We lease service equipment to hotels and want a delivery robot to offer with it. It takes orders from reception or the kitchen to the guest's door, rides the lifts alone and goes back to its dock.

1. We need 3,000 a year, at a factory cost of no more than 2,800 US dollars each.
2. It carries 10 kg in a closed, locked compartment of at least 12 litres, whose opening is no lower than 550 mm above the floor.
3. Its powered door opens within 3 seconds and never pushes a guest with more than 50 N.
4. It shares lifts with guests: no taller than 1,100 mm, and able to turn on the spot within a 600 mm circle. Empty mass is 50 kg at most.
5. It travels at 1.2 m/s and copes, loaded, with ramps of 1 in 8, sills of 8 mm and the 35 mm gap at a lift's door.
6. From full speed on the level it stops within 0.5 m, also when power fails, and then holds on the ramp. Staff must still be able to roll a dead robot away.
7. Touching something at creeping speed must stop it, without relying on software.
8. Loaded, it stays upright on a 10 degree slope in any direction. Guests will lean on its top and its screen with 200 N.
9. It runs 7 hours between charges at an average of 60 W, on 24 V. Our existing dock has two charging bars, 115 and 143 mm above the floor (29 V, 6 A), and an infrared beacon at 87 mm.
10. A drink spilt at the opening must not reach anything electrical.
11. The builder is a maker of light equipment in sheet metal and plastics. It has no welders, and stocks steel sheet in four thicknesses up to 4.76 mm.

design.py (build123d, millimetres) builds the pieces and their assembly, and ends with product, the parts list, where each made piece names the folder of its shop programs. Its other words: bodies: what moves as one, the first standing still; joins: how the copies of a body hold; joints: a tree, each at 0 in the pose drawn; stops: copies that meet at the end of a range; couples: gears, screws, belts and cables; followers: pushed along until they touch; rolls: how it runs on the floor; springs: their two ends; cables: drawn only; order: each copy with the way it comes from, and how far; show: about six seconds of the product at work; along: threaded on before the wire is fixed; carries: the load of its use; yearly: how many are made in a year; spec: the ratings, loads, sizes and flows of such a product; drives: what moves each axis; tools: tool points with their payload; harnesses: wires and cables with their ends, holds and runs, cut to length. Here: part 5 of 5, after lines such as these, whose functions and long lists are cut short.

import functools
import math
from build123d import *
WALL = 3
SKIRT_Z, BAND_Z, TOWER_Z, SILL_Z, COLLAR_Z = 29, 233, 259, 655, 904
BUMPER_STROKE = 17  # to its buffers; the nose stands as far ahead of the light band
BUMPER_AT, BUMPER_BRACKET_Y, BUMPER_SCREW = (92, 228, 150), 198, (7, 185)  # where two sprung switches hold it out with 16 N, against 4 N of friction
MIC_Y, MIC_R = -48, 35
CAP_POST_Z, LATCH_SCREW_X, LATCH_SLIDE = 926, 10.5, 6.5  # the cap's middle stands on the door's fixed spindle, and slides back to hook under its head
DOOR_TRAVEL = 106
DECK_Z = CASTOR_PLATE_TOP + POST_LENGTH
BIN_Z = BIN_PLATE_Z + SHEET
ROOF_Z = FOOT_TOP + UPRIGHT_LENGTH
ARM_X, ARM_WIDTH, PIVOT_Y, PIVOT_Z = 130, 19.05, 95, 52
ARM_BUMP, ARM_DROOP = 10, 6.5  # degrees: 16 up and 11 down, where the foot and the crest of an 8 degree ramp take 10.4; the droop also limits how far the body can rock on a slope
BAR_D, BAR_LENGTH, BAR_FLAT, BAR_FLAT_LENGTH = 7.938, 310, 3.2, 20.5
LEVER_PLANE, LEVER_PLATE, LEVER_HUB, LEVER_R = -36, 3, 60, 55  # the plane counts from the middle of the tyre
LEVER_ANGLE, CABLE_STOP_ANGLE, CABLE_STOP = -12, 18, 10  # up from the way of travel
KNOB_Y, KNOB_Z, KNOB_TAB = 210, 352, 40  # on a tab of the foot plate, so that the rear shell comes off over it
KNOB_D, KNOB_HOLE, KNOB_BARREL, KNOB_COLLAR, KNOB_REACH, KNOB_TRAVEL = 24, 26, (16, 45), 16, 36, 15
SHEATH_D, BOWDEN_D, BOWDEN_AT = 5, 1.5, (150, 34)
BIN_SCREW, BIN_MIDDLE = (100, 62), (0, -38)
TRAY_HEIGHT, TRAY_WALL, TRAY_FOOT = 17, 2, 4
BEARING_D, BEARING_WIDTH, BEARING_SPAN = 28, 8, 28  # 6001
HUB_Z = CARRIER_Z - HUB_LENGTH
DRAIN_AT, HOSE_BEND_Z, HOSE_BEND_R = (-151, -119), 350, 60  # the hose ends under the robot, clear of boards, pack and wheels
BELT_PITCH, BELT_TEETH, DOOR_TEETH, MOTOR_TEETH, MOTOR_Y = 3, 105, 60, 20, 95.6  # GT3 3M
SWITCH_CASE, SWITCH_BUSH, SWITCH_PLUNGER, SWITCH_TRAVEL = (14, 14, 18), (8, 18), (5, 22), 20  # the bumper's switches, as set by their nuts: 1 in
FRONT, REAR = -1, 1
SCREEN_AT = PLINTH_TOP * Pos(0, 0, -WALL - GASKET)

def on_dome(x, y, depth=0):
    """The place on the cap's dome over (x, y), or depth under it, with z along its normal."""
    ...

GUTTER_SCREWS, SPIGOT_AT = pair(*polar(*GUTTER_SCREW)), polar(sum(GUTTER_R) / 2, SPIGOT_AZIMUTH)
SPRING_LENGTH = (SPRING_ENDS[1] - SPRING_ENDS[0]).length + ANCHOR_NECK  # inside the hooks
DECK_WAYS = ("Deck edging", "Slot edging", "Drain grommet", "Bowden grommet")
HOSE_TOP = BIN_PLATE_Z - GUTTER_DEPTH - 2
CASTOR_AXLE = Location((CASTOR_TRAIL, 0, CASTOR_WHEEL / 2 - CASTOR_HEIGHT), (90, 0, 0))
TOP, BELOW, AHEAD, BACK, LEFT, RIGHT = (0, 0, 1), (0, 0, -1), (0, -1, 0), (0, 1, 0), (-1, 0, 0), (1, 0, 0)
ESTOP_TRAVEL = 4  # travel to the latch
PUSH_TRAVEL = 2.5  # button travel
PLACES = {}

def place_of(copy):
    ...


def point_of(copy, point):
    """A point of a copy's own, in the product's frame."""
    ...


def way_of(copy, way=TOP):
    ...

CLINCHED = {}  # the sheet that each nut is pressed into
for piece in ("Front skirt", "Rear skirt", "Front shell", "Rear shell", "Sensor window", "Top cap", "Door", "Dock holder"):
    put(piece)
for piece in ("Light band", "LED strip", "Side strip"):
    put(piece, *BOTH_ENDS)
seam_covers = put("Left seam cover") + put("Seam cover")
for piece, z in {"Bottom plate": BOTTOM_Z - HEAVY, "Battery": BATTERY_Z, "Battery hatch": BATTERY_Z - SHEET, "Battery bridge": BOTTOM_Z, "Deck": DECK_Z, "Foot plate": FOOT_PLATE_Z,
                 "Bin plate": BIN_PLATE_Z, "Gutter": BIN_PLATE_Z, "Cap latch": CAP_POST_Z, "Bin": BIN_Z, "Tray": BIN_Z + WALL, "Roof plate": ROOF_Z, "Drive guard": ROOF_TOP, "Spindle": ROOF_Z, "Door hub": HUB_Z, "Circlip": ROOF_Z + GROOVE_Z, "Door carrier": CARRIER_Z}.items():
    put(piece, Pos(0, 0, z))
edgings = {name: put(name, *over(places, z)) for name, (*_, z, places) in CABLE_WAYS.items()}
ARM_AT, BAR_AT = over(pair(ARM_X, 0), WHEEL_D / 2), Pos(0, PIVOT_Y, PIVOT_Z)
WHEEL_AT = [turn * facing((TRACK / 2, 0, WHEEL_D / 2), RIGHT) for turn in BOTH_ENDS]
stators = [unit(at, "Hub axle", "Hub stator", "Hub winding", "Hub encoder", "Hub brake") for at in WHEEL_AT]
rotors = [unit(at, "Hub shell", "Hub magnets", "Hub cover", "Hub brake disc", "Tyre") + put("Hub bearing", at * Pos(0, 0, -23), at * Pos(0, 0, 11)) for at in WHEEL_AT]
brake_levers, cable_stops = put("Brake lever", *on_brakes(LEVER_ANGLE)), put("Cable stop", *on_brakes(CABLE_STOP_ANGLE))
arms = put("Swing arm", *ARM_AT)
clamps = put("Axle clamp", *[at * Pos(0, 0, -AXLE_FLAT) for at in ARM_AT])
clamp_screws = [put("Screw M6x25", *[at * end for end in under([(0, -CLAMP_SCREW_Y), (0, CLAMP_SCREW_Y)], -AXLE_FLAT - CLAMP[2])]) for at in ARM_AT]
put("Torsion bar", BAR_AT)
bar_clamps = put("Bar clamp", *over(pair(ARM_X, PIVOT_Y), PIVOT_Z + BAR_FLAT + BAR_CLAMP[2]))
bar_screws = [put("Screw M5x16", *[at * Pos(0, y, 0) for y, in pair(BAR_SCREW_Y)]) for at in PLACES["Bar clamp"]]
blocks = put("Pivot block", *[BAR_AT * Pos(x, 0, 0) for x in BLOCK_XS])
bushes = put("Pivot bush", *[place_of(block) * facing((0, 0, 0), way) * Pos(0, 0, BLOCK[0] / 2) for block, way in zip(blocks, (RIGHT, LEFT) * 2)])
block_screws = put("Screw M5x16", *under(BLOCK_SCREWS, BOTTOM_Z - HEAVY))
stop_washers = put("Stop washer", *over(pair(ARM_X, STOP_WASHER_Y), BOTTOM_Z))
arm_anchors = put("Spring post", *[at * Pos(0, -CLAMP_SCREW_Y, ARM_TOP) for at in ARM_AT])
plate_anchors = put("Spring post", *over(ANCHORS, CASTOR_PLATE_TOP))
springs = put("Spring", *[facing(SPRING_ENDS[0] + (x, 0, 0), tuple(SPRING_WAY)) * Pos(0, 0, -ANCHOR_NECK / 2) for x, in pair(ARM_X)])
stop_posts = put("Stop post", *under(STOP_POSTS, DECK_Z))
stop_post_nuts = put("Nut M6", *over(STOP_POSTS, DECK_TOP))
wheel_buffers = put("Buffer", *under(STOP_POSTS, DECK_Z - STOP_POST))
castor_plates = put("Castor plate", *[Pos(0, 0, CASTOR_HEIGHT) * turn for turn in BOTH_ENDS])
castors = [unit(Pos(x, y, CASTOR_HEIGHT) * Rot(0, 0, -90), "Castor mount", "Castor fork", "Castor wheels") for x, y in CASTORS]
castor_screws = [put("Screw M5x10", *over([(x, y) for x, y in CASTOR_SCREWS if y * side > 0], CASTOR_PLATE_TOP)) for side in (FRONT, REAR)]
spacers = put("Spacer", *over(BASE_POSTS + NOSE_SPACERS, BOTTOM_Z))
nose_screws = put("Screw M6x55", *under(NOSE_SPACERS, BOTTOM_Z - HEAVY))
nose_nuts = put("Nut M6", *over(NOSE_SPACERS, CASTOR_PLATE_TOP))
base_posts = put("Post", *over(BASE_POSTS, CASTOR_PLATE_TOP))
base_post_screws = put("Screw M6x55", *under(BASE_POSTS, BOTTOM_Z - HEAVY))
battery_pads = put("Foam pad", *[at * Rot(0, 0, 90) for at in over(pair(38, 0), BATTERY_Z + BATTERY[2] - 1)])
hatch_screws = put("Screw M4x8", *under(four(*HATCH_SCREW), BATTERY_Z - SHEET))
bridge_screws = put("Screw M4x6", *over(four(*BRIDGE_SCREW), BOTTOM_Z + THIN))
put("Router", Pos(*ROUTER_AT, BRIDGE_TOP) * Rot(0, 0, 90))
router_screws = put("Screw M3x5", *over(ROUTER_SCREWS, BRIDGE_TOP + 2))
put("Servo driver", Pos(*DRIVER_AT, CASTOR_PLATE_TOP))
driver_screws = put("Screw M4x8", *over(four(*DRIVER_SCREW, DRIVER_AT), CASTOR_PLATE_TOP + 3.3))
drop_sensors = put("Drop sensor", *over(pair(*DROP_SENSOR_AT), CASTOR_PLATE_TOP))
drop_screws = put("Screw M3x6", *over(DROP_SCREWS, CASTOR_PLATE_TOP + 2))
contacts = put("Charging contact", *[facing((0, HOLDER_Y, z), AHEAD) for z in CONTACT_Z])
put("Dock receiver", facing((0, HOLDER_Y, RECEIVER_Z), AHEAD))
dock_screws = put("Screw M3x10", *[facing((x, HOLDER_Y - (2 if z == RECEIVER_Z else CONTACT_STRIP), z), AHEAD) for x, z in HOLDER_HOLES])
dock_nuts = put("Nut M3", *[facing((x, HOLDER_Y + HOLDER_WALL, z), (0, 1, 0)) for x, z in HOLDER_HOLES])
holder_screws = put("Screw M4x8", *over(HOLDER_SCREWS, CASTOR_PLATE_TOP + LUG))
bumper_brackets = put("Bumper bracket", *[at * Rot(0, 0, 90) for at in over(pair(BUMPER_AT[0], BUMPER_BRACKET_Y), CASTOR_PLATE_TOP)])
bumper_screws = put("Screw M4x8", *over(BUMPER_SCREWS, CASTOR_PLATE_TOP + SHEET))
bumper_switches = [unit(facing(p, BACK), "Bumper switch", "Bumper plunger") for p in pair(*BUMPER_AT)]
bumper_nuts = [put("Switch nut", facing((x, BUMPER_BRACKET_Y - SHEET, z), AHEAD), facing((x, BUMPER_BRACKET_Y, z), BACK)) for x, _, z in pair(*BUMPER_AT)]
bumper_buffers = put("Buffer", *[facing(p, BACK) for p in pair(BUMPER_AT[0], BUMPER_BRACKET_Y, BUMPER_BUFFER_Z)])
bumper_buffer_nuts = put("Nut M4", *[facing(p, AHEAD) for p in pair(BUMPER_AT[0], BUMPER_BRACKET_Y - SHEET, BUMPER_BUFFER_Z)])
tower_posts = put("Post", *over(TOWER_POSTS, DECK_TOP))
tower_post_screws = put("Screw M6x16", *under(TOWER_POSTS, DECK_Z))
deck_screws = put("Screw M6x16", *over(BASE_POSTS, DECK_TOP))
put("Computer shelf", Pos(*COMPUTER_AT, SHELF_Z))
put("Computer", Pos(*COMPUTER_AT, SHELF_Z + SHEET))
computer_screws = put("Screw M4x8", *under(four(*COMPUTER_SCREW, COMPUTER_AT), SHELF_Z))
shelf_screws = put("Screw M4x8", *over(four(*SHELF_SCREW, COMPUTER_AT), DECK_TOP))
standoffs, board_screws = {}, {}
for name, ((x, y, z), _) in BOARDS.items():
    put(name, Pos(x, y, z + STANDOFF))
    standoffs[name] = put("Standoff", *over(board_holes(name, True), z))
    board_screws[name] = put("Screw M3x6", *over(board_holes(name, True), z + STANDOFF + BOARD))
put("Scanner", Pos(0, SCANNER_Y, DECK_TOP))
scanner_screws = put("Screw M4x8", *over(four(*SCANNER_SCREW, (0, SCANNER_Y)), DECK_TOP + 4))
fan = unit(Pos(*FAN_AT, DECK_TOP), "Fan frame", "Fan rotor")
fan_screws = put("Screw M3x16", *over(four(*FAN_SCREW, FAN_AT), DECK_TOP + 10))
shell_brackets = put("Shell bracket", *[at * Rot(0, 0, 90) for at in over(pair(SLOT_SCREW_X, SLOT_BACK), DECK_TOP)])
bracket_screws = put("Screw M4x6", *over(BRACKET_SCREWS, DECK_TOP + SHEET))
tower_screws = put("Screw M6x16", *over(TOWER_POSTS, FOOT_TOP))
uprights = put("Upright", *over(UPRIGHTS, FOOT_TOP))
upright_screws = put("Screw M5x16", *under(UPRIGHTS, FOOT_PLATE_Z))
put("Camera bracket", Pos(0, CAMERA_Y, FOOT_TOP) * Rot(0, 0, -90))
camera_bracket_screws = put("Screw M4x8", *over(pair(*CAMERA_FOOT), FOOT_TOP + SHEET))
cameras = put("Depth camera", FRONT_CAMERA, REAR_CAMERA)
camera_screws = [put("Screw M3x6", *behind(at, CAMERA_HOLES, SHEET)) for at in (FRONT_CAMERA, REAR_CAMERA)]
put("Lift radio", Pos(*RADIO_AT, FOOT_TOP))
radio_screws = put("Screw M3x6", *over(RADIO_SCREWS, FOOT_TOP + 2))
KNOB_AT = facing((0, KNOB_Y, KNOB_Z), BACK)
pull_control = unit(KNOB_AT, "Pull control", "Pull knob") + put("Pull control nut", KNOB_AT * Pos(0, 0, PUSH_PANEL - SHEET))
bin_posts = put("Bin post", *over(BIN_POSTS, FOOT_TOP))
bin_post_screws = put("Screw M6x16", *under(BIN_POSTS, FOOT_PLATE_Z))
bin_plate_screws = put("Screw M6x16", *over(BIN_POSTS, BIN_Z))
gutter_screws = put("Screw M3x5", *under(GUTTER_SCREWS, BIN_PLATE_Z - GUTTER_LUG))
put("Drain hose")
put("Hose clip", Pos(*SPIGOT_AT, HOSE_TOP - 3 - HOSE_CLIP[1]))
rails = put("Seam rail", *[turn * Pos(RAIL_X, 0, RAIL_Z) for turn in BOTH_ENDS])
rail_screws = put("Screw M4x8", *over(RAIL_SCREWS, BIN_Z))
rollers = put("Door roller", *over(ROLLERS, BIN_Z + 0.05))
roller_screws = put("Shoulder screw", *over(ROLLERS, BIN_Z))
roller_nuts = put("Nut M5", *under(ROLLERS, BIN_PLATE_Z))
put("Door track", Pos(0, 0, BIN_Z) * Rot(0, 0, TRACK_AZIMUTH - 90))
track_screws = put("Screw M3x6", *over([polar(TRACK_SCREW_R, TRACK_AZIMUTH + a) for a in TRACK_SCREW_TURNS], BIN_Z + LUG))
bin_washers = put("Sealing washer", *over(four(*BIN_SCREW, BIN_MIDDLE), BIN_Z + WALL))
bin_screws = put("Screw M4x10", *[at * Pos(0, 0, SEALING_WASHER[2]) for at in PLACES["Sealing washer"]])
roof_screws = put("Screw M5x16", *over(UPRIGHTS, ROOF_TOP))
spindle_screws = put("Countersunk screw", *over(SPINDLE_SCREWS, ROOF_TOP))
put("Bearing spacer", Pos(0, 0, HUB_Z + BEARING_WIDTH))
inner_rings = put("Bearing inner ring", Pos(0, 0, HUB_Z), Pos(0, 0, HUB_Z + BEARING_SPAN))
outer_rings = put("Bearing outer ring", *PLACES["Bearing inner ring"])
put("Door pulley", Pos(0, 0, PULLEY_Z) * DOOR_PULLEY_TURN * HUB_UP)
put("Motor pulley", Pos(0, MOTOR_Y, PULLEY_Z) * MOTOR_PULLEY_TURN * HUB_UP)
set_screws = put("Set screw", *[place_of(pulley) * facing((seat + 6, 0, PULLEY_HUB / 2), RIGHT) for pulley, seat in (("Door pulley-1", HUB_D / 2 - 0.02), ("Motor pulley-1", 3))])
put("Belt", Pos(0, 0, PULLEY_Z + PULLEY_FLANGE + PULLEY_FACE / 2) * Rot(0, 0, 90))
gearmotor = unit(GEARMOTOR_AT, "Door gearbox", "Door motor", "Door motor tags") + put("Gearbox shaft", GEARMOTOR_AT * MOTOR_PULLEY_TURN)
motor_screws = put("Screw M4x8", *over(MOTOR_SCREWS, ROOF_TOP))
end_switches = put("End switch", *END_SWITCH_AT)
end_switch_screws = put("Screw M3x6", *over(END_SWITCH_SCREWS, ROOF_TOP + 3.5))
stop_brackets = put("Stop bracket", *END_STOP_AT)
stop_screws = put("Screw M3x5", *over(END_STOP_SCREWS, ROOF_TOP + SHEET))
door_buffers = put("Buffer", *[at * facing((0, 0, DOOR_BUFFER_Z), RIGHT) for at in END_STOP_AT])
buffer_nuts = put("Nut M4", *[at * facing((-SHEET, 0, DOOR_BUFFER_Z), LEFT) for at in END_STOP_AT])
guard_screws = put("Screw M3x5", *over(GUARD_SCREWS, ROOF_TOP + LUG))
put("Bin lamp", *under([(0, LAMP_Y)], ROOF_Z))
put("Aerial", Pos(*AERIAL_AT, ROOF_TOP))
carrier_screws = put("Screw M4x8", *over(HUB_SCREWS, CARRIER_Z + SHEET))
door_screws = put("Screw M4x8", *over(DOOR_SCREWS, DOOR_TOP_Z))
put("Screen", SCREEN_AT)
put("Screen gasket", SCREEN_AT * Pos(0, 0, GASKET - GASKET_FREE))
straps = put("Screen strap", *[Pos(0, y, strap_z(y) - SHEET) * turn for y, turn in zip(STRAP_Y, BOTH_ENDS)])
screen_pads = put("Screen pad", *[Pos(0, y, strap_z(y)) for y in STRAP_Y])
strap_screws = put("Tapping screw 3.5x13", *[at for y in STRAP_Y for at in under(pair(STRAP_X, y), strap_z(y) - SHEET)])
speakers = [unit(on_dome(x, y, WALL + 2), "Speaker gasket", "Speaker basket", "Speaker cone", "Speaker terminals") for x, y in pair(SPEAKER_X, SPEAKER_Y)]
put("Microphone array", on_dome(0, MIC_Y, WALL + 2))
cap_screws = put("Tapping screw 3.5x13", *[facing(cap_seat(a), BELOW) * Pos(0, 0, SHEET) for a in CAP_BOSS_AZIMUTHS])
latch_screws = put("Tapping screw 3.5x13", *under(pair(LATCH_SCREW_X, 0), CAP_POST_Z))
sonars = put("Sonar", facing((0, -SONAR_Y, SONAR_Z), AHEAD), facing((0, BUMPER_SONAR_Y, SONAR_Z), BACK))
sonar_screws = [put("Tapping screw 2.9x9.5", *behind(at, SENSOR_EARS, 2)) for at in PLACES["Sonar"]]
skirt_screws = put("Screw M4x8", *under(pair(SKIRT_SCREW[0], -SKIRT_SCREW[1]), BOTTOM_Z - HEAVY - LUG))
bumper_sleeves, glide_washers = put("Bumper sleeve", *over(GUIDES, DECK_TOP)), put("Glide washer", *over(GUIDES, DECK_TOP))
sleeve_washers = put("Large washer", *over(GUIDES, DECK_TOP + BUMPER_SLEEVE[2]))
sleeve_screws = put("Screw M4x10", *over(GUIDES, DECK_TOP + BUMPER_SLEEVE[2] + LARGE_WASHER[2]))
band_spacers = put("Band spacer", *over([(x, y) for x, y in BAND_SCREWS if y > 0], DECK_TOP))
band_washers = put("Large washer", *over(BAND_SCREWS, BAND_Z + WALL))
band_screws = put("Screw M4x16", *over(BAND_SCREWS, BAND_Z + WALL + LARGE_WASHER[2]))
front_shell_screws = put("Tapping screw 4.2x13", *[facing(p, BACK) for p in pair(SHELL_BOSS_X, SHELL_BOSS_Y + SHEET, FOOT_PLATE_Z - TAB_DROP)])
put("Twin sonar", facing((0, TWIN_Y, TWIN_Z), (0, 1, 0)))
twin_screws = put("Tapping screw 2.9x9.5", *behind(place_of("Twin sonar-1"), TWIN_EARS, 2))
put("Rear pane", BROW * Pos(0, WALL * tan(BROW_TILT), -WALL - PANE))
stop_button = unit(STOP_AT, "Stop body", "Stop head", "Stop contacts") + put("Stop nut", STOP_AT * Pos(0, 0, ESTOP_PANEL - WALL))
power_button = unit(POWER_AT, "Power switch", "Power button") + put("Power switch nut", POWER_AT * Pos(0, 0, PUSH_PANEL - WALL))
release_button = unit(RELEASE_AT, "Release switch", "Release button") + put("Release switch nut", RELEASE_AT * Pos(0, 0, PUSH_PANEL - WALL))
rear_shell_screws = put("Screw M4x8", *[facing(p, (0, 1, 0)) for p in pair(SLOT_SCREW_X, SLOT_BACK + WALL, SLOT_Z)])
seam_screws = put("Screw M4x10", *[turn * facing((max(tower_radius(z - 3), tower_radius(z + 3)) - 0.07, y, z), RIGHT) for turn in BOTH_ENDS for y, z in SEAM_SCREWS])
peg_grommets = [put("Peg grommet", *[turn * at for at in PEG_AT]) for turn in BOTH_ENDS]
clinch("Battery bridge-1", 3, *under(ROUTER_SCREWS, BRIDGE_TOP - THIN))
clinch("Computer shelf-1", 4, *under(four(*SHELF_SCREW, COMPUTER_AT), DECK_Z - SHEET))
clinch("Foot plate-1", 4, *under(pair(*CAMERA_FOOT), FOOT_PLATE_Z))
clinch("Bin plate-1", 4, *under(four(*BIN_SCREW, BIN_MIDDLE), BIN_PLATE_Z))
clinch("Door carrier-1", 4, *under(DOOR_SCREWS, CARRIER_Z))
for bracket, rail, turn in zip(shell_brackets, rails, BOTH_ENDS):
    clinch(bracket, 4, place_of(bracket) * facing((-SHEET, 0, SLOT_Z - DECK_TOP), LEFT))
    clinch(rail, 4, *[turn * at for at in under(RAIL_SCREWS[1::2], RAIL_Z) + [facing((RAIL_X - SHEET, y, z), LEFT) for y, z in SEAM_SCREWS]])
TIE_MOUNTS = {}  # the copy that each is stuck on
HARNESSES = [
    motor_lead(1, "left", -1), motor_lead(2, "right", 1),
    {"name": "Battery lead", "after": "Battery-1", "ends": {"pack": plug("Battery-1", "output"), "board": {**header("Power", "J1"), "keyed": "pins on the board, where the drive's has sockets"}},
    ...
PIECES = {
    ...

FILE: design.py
    **{name: {"bought": name.replace("Nut", "ISO10511")} for name in PLACES if name.startswith("Nut")},
    **{name: {"bought": name.replace("Clinch nut", "CLINCH")} for name in PLACES if name.startswith("Clinch")},
    **{name: {"bought": name.replace("Screw", "ISO7380")} for name in PLACES if name.startswith("Screw")},  # screws and studs with no lock nut get a drop of thread locker
    **{name: {"bought": name.replace("Tapping screw", "TAPPING")} for name in PLACES if name.startswith("Tapping")},
}

SIDES, CORNER_NAMES = ("left", "right"), ("front left", "rear left", "front right", "rear right")


def step(names, way=TOP, travel=40):
    return {"put": [names] if isinstance(names, str) else names, "from": list(way), "travel": travel}


def driven(names, travel=20):
    """Steps for screws and the like, each along its own axis."""
    ways = {}
    for name in names:
        ways.setdefault(tuple(round(v, 4) + 0.0 for v in way_of(name)), []).append(name)
    return [step(group, way, travel) for way, group in ways.items()]


def group(name, first, *steps):
    return {"group": name, "steps": [{"put": [first]}, *steps]}


def mounts_on(*carriers):
    return driven([copy for copy, on in TIE_MOUNTS.items() if on in carriers])


def nuts_in(sheet):
    return driven([copy for copy, on in CLINCHED.items() if on == sheet], 5)


def with_nuts(sheet, way=TOP, travel=40):
    """A sheet piece gets its nuts under the press, and then goes in."""
    return [group(f"{sheet} with nuts", sheet, *nuts_in(sheet)), step(f"@{sheet} with nuts", way, travel)]


def squeezed_in(names):
    return [{"put": [copy], "in_place": "wound"} for copy in names]  # trim is pushed on along the edge, and a grommet squeezed in


def lined(*names):
    return squeezed_in(copy for name in names for copy in edgings[name])


def grommets_in(side):
    return squeezed_in(copy for copy in sum(peg_grommets, []) if place_of(copy).position.Y * side > 0)


def board_steps(name):
    return [step(standoffs[name]), step(f"{name}-1"), *driven(board_screws[name])]


ORDER = [
    {"put": ["Bottom plate-1"]}, step(stop_washers),
    *[group(f"{block} with bush", block, *driven([bush])) for block, bush in zip(blocks, bushes)],
    *[group(f"{side} drive", arms[k], step(arm_anchors[k]), step([*stators[k], *rotors[k], brake_levers[k], cable_stops[k]], BELOW), step(clamps[k], BELOW), *driven(clamp_screws[k], 30))
      for k, side in enumerate(SIDES)],
    group("axle", "Torsion bar-1", *[step(f"@{blocks[n]} with bush", way, 70) for n, way in ((1, LEFT), (0, LEFT), (2, RIGHT), (3, RIGHT))],
          *[{"put": [f"@{side} drive"], "path": [[0, 0, -8], [0, -60, -20]]} for side in SIDES], step(bar_clamps), *driven(sum(bar_screws, []))),
    step("@axle", travel=60), *driven(block_screws),  # it is lifted by both drives, never by the bar
    step(spacers),
    *[item for k, end in enumerate(("front", "rear")) for item in (
        group(f"{end} castors", castor_plates[k], *[step(castor, BELOW) for castor in castors[k::2]], *driven(castor_screws[k]), *mounts_on(castor_plates[k])), step(f"@{end} castors", travel=230))],
    step(plate_anchors), step(springs),  # with the wheels hanging, a spring hook draws each on with 66 N
    *lined("Battery grommet"), *driven(nose_screws, 60), *driven(nose_nuts), step(base_posts), *driven(base_post_screws, 60),
    group("bridge", "Battery bridge-1", *nuts_in("Battery bridge-1"), step(battery_pads, BELOW, 140), step("Router-1"), *driven(router_screws), *mounts_on("Battery bridge-1")),
    step("@bridge", travel=190), *driven(bridge_screws),
    step(["Servo driver-1", *drop_sensors]), *driven(driver_screws + drop_screws),
    *[item for side, bracket, buffer, nut in zip(SIDES, bumper_brackets, bumper_buffers, bumper_buffer_nuts) for item in (
        group(f"{side} bumper stop", bracket, *driven([buffer]), *driven([nut])), step(f"@{side} bumper stop"))], *driven(bumper_screws),
    *[item for side, switch, (inner, outer) in zip(SIDES, bumper_switches, bumper_nuts) for item in (
        {"group": f"{side} bumper switch", "steps": [{"put": switch}, step(inner, BACK)]}, step(f"@{side} bumper switch", AHEAD, 30), step(outer, BACK))],
    group("dock", "Dock holder-1", step([*contacts, "Dock receiver-1"], AHEAD), *driven(dock_screws), *driven(dock_nuts)), step("@dock"), *driven(holder_screws),
    group("computer", "Computer shelf-1", *nuts_in("Computer shelf-1"), step("Computer-1", travel=60), *driven(computer_screws), *mounts_on("Computer shelf-1")),
    group("deck", "Deck-1", *lined(*DECK_WAYS), step(stop_posts, BELOW), *driven(stop_post_nuts), step(wheel_buffers, BELOW),
          step(tower_posts), *driven(tower_post_screws), step("@computer", BELOW), *driven(shelf_screws), *board_steps("Power board"), *board_steps("Motion board"),
          step("Scanner-1"), step(fan), *driven(scanner_screws + fan_screws), *mounts_on("Deck-1")),
    step("@deck", travel=110), *driven(deck_screws), *with_nuts(shell_brackets[0]), *with_nuts(shell_brackets[1]), *driven(bracket_screws),
    group("front camera", "Camera bracket-1", step(cameras[0], AHEAD), *driven(camera_screws[0])),
    *[group(f"{side} rail", rail, *nuts_in(rail)) for side, rail in zip(SIDES, rails)],
    group("bin plate", "Bin plate-1", *nuts_in("Bin plate-1"), *lined("Riser edging"), step(["Door track-1", *rollers]), *driven(track_screws + roller_screws), *driven(roller_nuts),
          *[{"put": [f"@{side} rail"], "path": [[0, 0, -10], [x, 0, 0]]} for side, x in zip(SIDES, (-70, 70))], *driven(rail_screws), *board_steps("Door board"),
          step("Gutter-1", BELOW), *driven(gutter_screws)),
    group("tower", "Foot plate-1", *nuts_in("Foot plate-1"), *lined("Foot edging"), step(uprights), *driven(upright_screws), step("@front camera"), step("Lift radio-1"), *driven(camera_bracket_screws + radio_screws), *mounts_on("Foot plate-1"),
          step(pull_control[:2], BACK, 60), step(pull_control[2], AHEAD, 50), step(bin_posts), *driven(bin_post_screws), step("@bin plate", travel=380), *driven(bin_plate_screws),
          step("Bin-1", travel=320), step(bin_washers), *driven(bin_screws), *mounts_on("Bin-1")),
    step("@tower"), *driven(tower_screws), step("Tray-1", travel=320), {"put": ["Drain hose-1"], "in_place": "threaded"}, {"put": ["Hose clip-1"], "along": "Drain hose-1"},
    group("door hub", "Door hub-1", step([inner_rings[0], outer_rings[0]], BELOW), step("Bearing spacer-1"), step([inner_rings[1], outer_rings[1]]), step("Door pulley-1", BELOW), *driven(set_screws[:1])),
    *[group(f"{end} stop", stop_brackets[k], *driven([door_buffers[k]]), *driven([buffer_nuts[k]])) for k, end in enumerate(("shut", "open"))],
    group("roof", "Roof plate-1", *lined("Roof edging", "Lamp grommet"), step("Spindle-1", BELOW, 70), *driven(spindle_screws), step(gearmotor, BELOW), *driven(motor_screws), step("Motor pulley-1"), *driven(set_screws[1:]),
          step("@door hub", travel=70), step("Circlip-1"), {"put": ["Belt-1"], "in_place": "wound"},  # looped on with the motor slid in; its three screws are tightened after
          step([*end_switches, "Drive guard-1", "Aerial-1"]), *driven(end_switch_screws + guard_screws), step("@shut stop"), step("@open stop"), *driven(stop_screws), step("Bin lamp-1", BELOW), *mounts_on("Roof plate-1"),
          *driven(cameras[1:]), *driven(camera_screws[1])),
    step("@roof", travel=60), *driven(roof_screws), *with_nuts("Door carrier-1", travel=60), *driven(carrier_screws), step("Door-1", travel=360), *driven(door_screws),
    step("Battery-1", BELOW, 140), step("Battery hatch-1", BELOW), *driven(hatch_screws),
    group("front skirt", "Front skirt-1", step(sonars[0], BACK), *driven(sonar_screws[0])), step("@front skirt", AHEAD, 260), *driven(skirt_screws),
    step(glide_washers), group("rear skirt", "Rear skirt-1", step(sonars[1], AHEAD), *driven(sonar_screws[1])), step("@rear skirt", BACK, 260),
    step(bumper_sleeves), step(sleeve_washers), *driven(sleeve_screws), step(band_spacers),
    group("front band", "Light band-1", step("LED strip-1", BELOW)), {"put": ["@front band"], "path": [[0, 0, 4], [0, -260, 0]]},
    group("rear band", "Light band-2", step("LED strip-2", BELOW)), {"put": ["@rear band"], "path": [[0, 0, 4], [0, 260, 0]]}, step(band_washers), *driven(band_screws),
    group("front shell", "Front shell-1", step("Sensor window-1", BACK), *grommets_in(FRONT)), step("@front shell", AHEAD, 260), *driven(front_shell_screws),
    group("head", "Top cap-1", step(["Screen gasket-1", "Microphone array-1"], BELOW), *[step(speaker, BELOW) for speaker in speakers], step("Screen-1", BELOW), step(screen_pads, BELOW), step(straps, BELOW), *driven(strap_screws),
          step("Cap latch-1", BELOW), *driven(latch_screws)),
    {"put": ["@head"], "path": [[0, -LATCH_SLIDE, 0], [0, 0, 100]]}, *driven(cap_screws),
    group("rear shell", "Rear shell-1", *grommets_in(REAR), step(["Rear pane-1", "Twin sonar-1"], AHEAD), *driven(twin_screws), step(stop_button[:2], BACK, 50), step(power_button[:2], BACK, 50),
          step(release_button[:2], BACK, 50), step(["Stop nut-1", "Power switch nut-1", "Release switch nut-1"], AHEAD), step("Stop contacts-1", AHEAD)),
    step("@rear shell", BACK, 260), *driven(rear_shell_screws + seam_screws),
    step(["Side strip-1", seam_covers[0]], LEFT), step(["Side strip-2", seam_covers[1]], RIGHT),
]


def hinge(name, on, at, axis, **more):
    return {"name": name, "type": "hinge", "on": on, "moves": name, "at": list(at), "axis": list(axis), **more}


BODIES = {"frame": ["Bottom plate-1"],
          "door": ["Door-1", "Door carrier-1", "Door hub-1", "Door pulley-1", set_screws[0], *outer_rings, *carrier_screws, *door_screws, *[nut for nut, on in CLINCHED.items() if on == "Door carrier-1"]],
          "door motor": ["Gearbox shaft-1", "Motor pulley-1", set_screws[1]]}
JOINTS = [hinge("door", "frame", (0, 0, HUB_Z + BEARING_WIDTH / 2), BELOW, range=[0, DOOR_TRAVEL]), hinge("door motor", "frame", (0, MOTOR_Y, ROOF_Z), BELOW)]
STOPS = [{"joint": "door", "at": at, "between": ["Door carrier-1", buffer]} for at, buffer in zip((0, DOOR_TRAVEL), door_buffers)]
for k, side in enumerate(SIDES):
    BODIES[f"{side} suspension"] = [arms[k], clamps[k], bar_clamps[k], arm_anchors[k], cable_stops[k], *clamp_screws[k], *bar_screws[k], *stators[k]]
    BODIES[f"{side} wheel"], BODIES[f"{side} brake lever"] = rotors[k], [brake_levers[k]]
    JOINTS += [hinge(f"{side} suspension", "frame", (ARM_AT[k].position.X, PIVOT_Y, PIVOT_Z), LEFT, range=[-ARM_DROOP, ARM_BUMP]),
               hinge(f"{side} wheel", f"{side} suspension", WHEEL_AT[k].position, LEFT), hinge(f"{side} brake lever", f"{side} suspension", place_of(brake_levers[k]).position, RIGHT)]
    STOPS += [{"joint": f"{side} suspension", "at": ARM_BUMP, "between": [arms[k], wheel_buffers[k]]},
              {"joint": f"{side} suspension", "at": -ARM_DROOP, "between": [arms[k], stop_washers[k]]}]
BODIES["hand release"] = ["Pull knob-1"]
JOINTS.append(hinge("hand release", "frame", KNOB_AT.position, BACK, type="slide", range=[0, KNOB_TRAVEL]))  # a quarter turn locks it out
for corner, (plate, fork, wheels) in zip(CORNER_NAMES, castors):
    BODIES[f"{corner} swivel"], BODIES[f"{corner} castor"] = [fork], [wheels]
    JOINTS += [hinge(f"{corner} swivel", "frame", (place_of(plate) * Pos(0, 0, -20)).position, TOP), hinge(f"{corner} castor", f"{corner} swivel", (place_of(plate) * CASTOR_AXLE).position, LEFT)]
for k, roller in enumerate(rollers, 1):
    BODIES[f"roller {k}"] = [roller]
    JOINTS.append(hinge(f"roller {k}", "frame", place_of(roller).position, TOP))
for name, copy, travel in (("stop button", "Stop head-1", ESTOP_TRAVEL), ("power button", "Power button-1", PUSH_TRAVEL),  # these two latch, and the stop is freed by a twist
                           ("release button", "Release button-1", PUSH_TRAVEL), ("left plunger", "Bumper plunger-1", SWITCH_TRAVEL), ("right plunger", "Bumper plunger-2", SWITCH_TRAVEL)):
    BODIES[name] = [copy]
    JOINTS.append(hinge(name, "frame", place_of(copy).position, AHEAD, type="slide", range=[0, travel]))
BODIES["bumper"] = ["Rear skirt-1", sonars[1], *sonar_screws[1]]
JOINTS.append(hinge("bumper", "frame", (0, *BUMPER_AT[1:]), AHEAD, type="slide", range=[0, BUMPER_STROKE]))
STOPS += [{"joint": "bumper", "at": at, "between": ["Rear skirt-1", stop]} for at, stop in ((0, bumper_sleeves[0]), (BUMPER_STROKE, bumper_buffers[0]))]
SPRINGS = [*[{"copy": spring, "from": ["frame", point_of(spring, (0, 0, 0))], "to": [f"{side} suspension", point_of(spring, (0, 0, SPRING_LENGTH))]} for side, spring in zip(SIDES, springs)],
           {"copy": "Torsion bar-1", "from": ["left suspension", [-ARM_X, PIVOT_Y, PIVOT_Z + BAR_FLAT]], "to": ["right suspension", [ARM_X, PIVOT_Y, PIVOT_Z + BAR_FLAT]]}]


def bowden_cable(k, s):
    """Wire and sheath, from a brake through the deck to the knob. They rise in the scanner's blind sector, and their bow takes up the wheel's travel."""
    stop, lever, x = cable_stops[k], brake_levers[k], s * (SHEATH_D / 2 + 0.2)
    sheath = [[f"{SIDES[k]} suspension", point_of(stop, (LEVER_R, s * CABLE_STOP / 2, 0)), way_of(stop, (0, s, 0))], ["frame", [s * BOWDEN_AT[0], BOWDEN_AT[1], DECK_Z], list(TOP)],
              ["frame", [s * 80, 40, KNOB_Z - 18], [-s, 0.2, 0.45]], ["frame", [x, KNOB_Y - KNOB_BARREL[1], KNOB_Z], list(BACK)]]
    wire = [[f"{SIDES[k]} brake lever", point_of(lever, (LEVER_R, s * 3, 0)), list(TOP)], *sheath, ["hand release", [x, KNOB_Y - 20, KNOB_Z], list(BACK)]]
    return [{"d": BOWDEN_D, "finish": "steel", "through": wire}, {"d": SHEATH_D, "finish": "black plastic", "through": sheath}]


JOINS = [  # the panes, seam covers and stop washers are bonded; all other glue is the self-adhesive back of a pad, strip or small unit
    *[[outer, "Door hub-1", "press"] for outer in outer_rings], *[[f"Side strip-{n}", grommet, "press"] for n, grommets in enumerate(peg_grommets, 1) for grommet in grommets],
    *[[nut, sheet, "press"] for nut, sheet in CLINCHED.items()],
    *[[washer, "Bottom plate-1", "glue"] for washer in stop_washers], *[[bush, block, "press"] for bush, block in zip(bushes, blocks)],
    ["Drain hose-1", "Gutter-1", "press"], ["Hose clip-1", "Drain hose-1", "clamp"],
    *[[pad, "Battery bridge-1", "glue"] for pad in battery_pads], *[[pad, strap, "glue"] for pad, strap in zip(screen_pads, straps)],
    *[[part, "Top cap-1", "glue"] for part in ("Screen gasket-1", "Microphone array-1", "Speaker gasket-1", "Speaker gasket-2")], ["Screen-1", "Screen gasket-1", "glue"],
    ["Sensor window-1", "Front shell-1", "glue"], ["Rear pane-1", "Rear shell-1", "glue"],
    ["Bin lamp-1", "Roof plate-1", "glue"], ["Aerial-1", "Roof plate-1", "glue"], ["Tray-1", "Bin-1", "rests"], *[[copy, on, "glue"] for copy, on in TIE_MOUNTS.items()],
    *[[f"LED strip-{n}", f"Light band-{n}", "glue"] for n in (1, 2)], *[[cover, "Front skirt-1", "glue"] for cover in seam_covers],
]

DOOR_RATIO = DOOR_TEETH / MOTOR_TEETH
product = {
    "name": "Hotel delivery robot",
    "yearly": 3000,
    "pieces": PIECES,
    "bodies": BODIES,
    "joins": JOINS,
    "joints": JOINTS,
    "stops": STOPS,
    "couples": [{"follows": "door motor", "drive": "door", "between": ["Motor pulley-1", "Door pulley-1"], "belt": "Belt-1"},
                *[{"follows": f"{side} brake lever", "drive": "hand release", "ratio": math.degrees(1 / LEVER_R), "cable": True} for side in SIDES]],
    "cables": bowden_cable(0, -1) + bowden_cable(1, 1),
    "followers": [{"joint": f"{side} plunger", "between": [switch[1], "Rear skirt-1"], "toward": -1} for side, switch in zip(SIDES, bumper_switches)],
    "springs": SPRINGS,
    "rolls": {"along": [0, 1, 0], "wheels": [["left wheel", "Tyre-1"], ["right wheel", "Tyre-2"], *[[f"{corner} castor", castor[2]] for corner, castor in zip(CORNER_NAMES, castors)]]},
    "drives": [*[{"joint": f"{side} wheel", "by": [f"Hub stator-{n}", f"Hub magnets-{n}"], "rated": 5, "peak": 12, "speed": 834, "brake": True} for n, side in enumerate(SIDES, 1)],  # 1.2 m/s
               {"joint": "door", "by": ["Door gearbox-1", "Gearbox shaft-1"], "rated": 1.5 * DOOR_RATIO, "peak": 1.5 * DOOR_RATIO, "speed": 144 / DOOR_RATIO, "brake": True}],  # the current limit keeps every edge under 40 N, also close to the cap; the brake is the self-locking worm
    "tools": [{"on": "Tray-1", "at": [*BIN_MIDDLE, BIN_Z + WALL + TRAY_FOOT + TRAY_WALL], "payload_kg": 10}],
    "carries": [{"on": ["Tray-1"], "newtons": 100}],
    "harnesses": HARNESSES,
    "order": ORDER,
    "show": [{"light": True, "seconds": 0.3}, {"move": {"roll": 700}, "seconds": 2}, {"move": {"door": DOOR_TRAVEL}, "seconds": 2.2}, {"move": {"door": 0}, "seconds": 2.2},
             {"move": {"roll": 600, **{f"{corner} swivel": 180 for corner in CORNER_NAMES}}, "seconds": 0.7}, {"move": {"roll": 0}, "seconds": 1.6}],
    "spec": {"size": [500, 515, 964], "volts": 24, "watts": 60, "run_hours": 7,
             "flows": [{"of": "water", "bar": 0, "in": [*SPIGOT_AT, HOSE_TOP], "out": [*DRAIN_AT, SKIRT_Z + 2], "bore": 8}],  # the gutter's drain
             "loads": [{"on": "Top cap-1", "newtons": 200, "way": [0, 0, -1], "at": [0, MIC_Y, on_dome(0, MIC_Y).position.Z]},  # a guest leans on the top, or on the screen
                       {"on": "Screen-1", "newtons": 200, "way": [0, 0, -1], "at": list(SCREEN_AT.position)}],
             "grams": 40000},
}
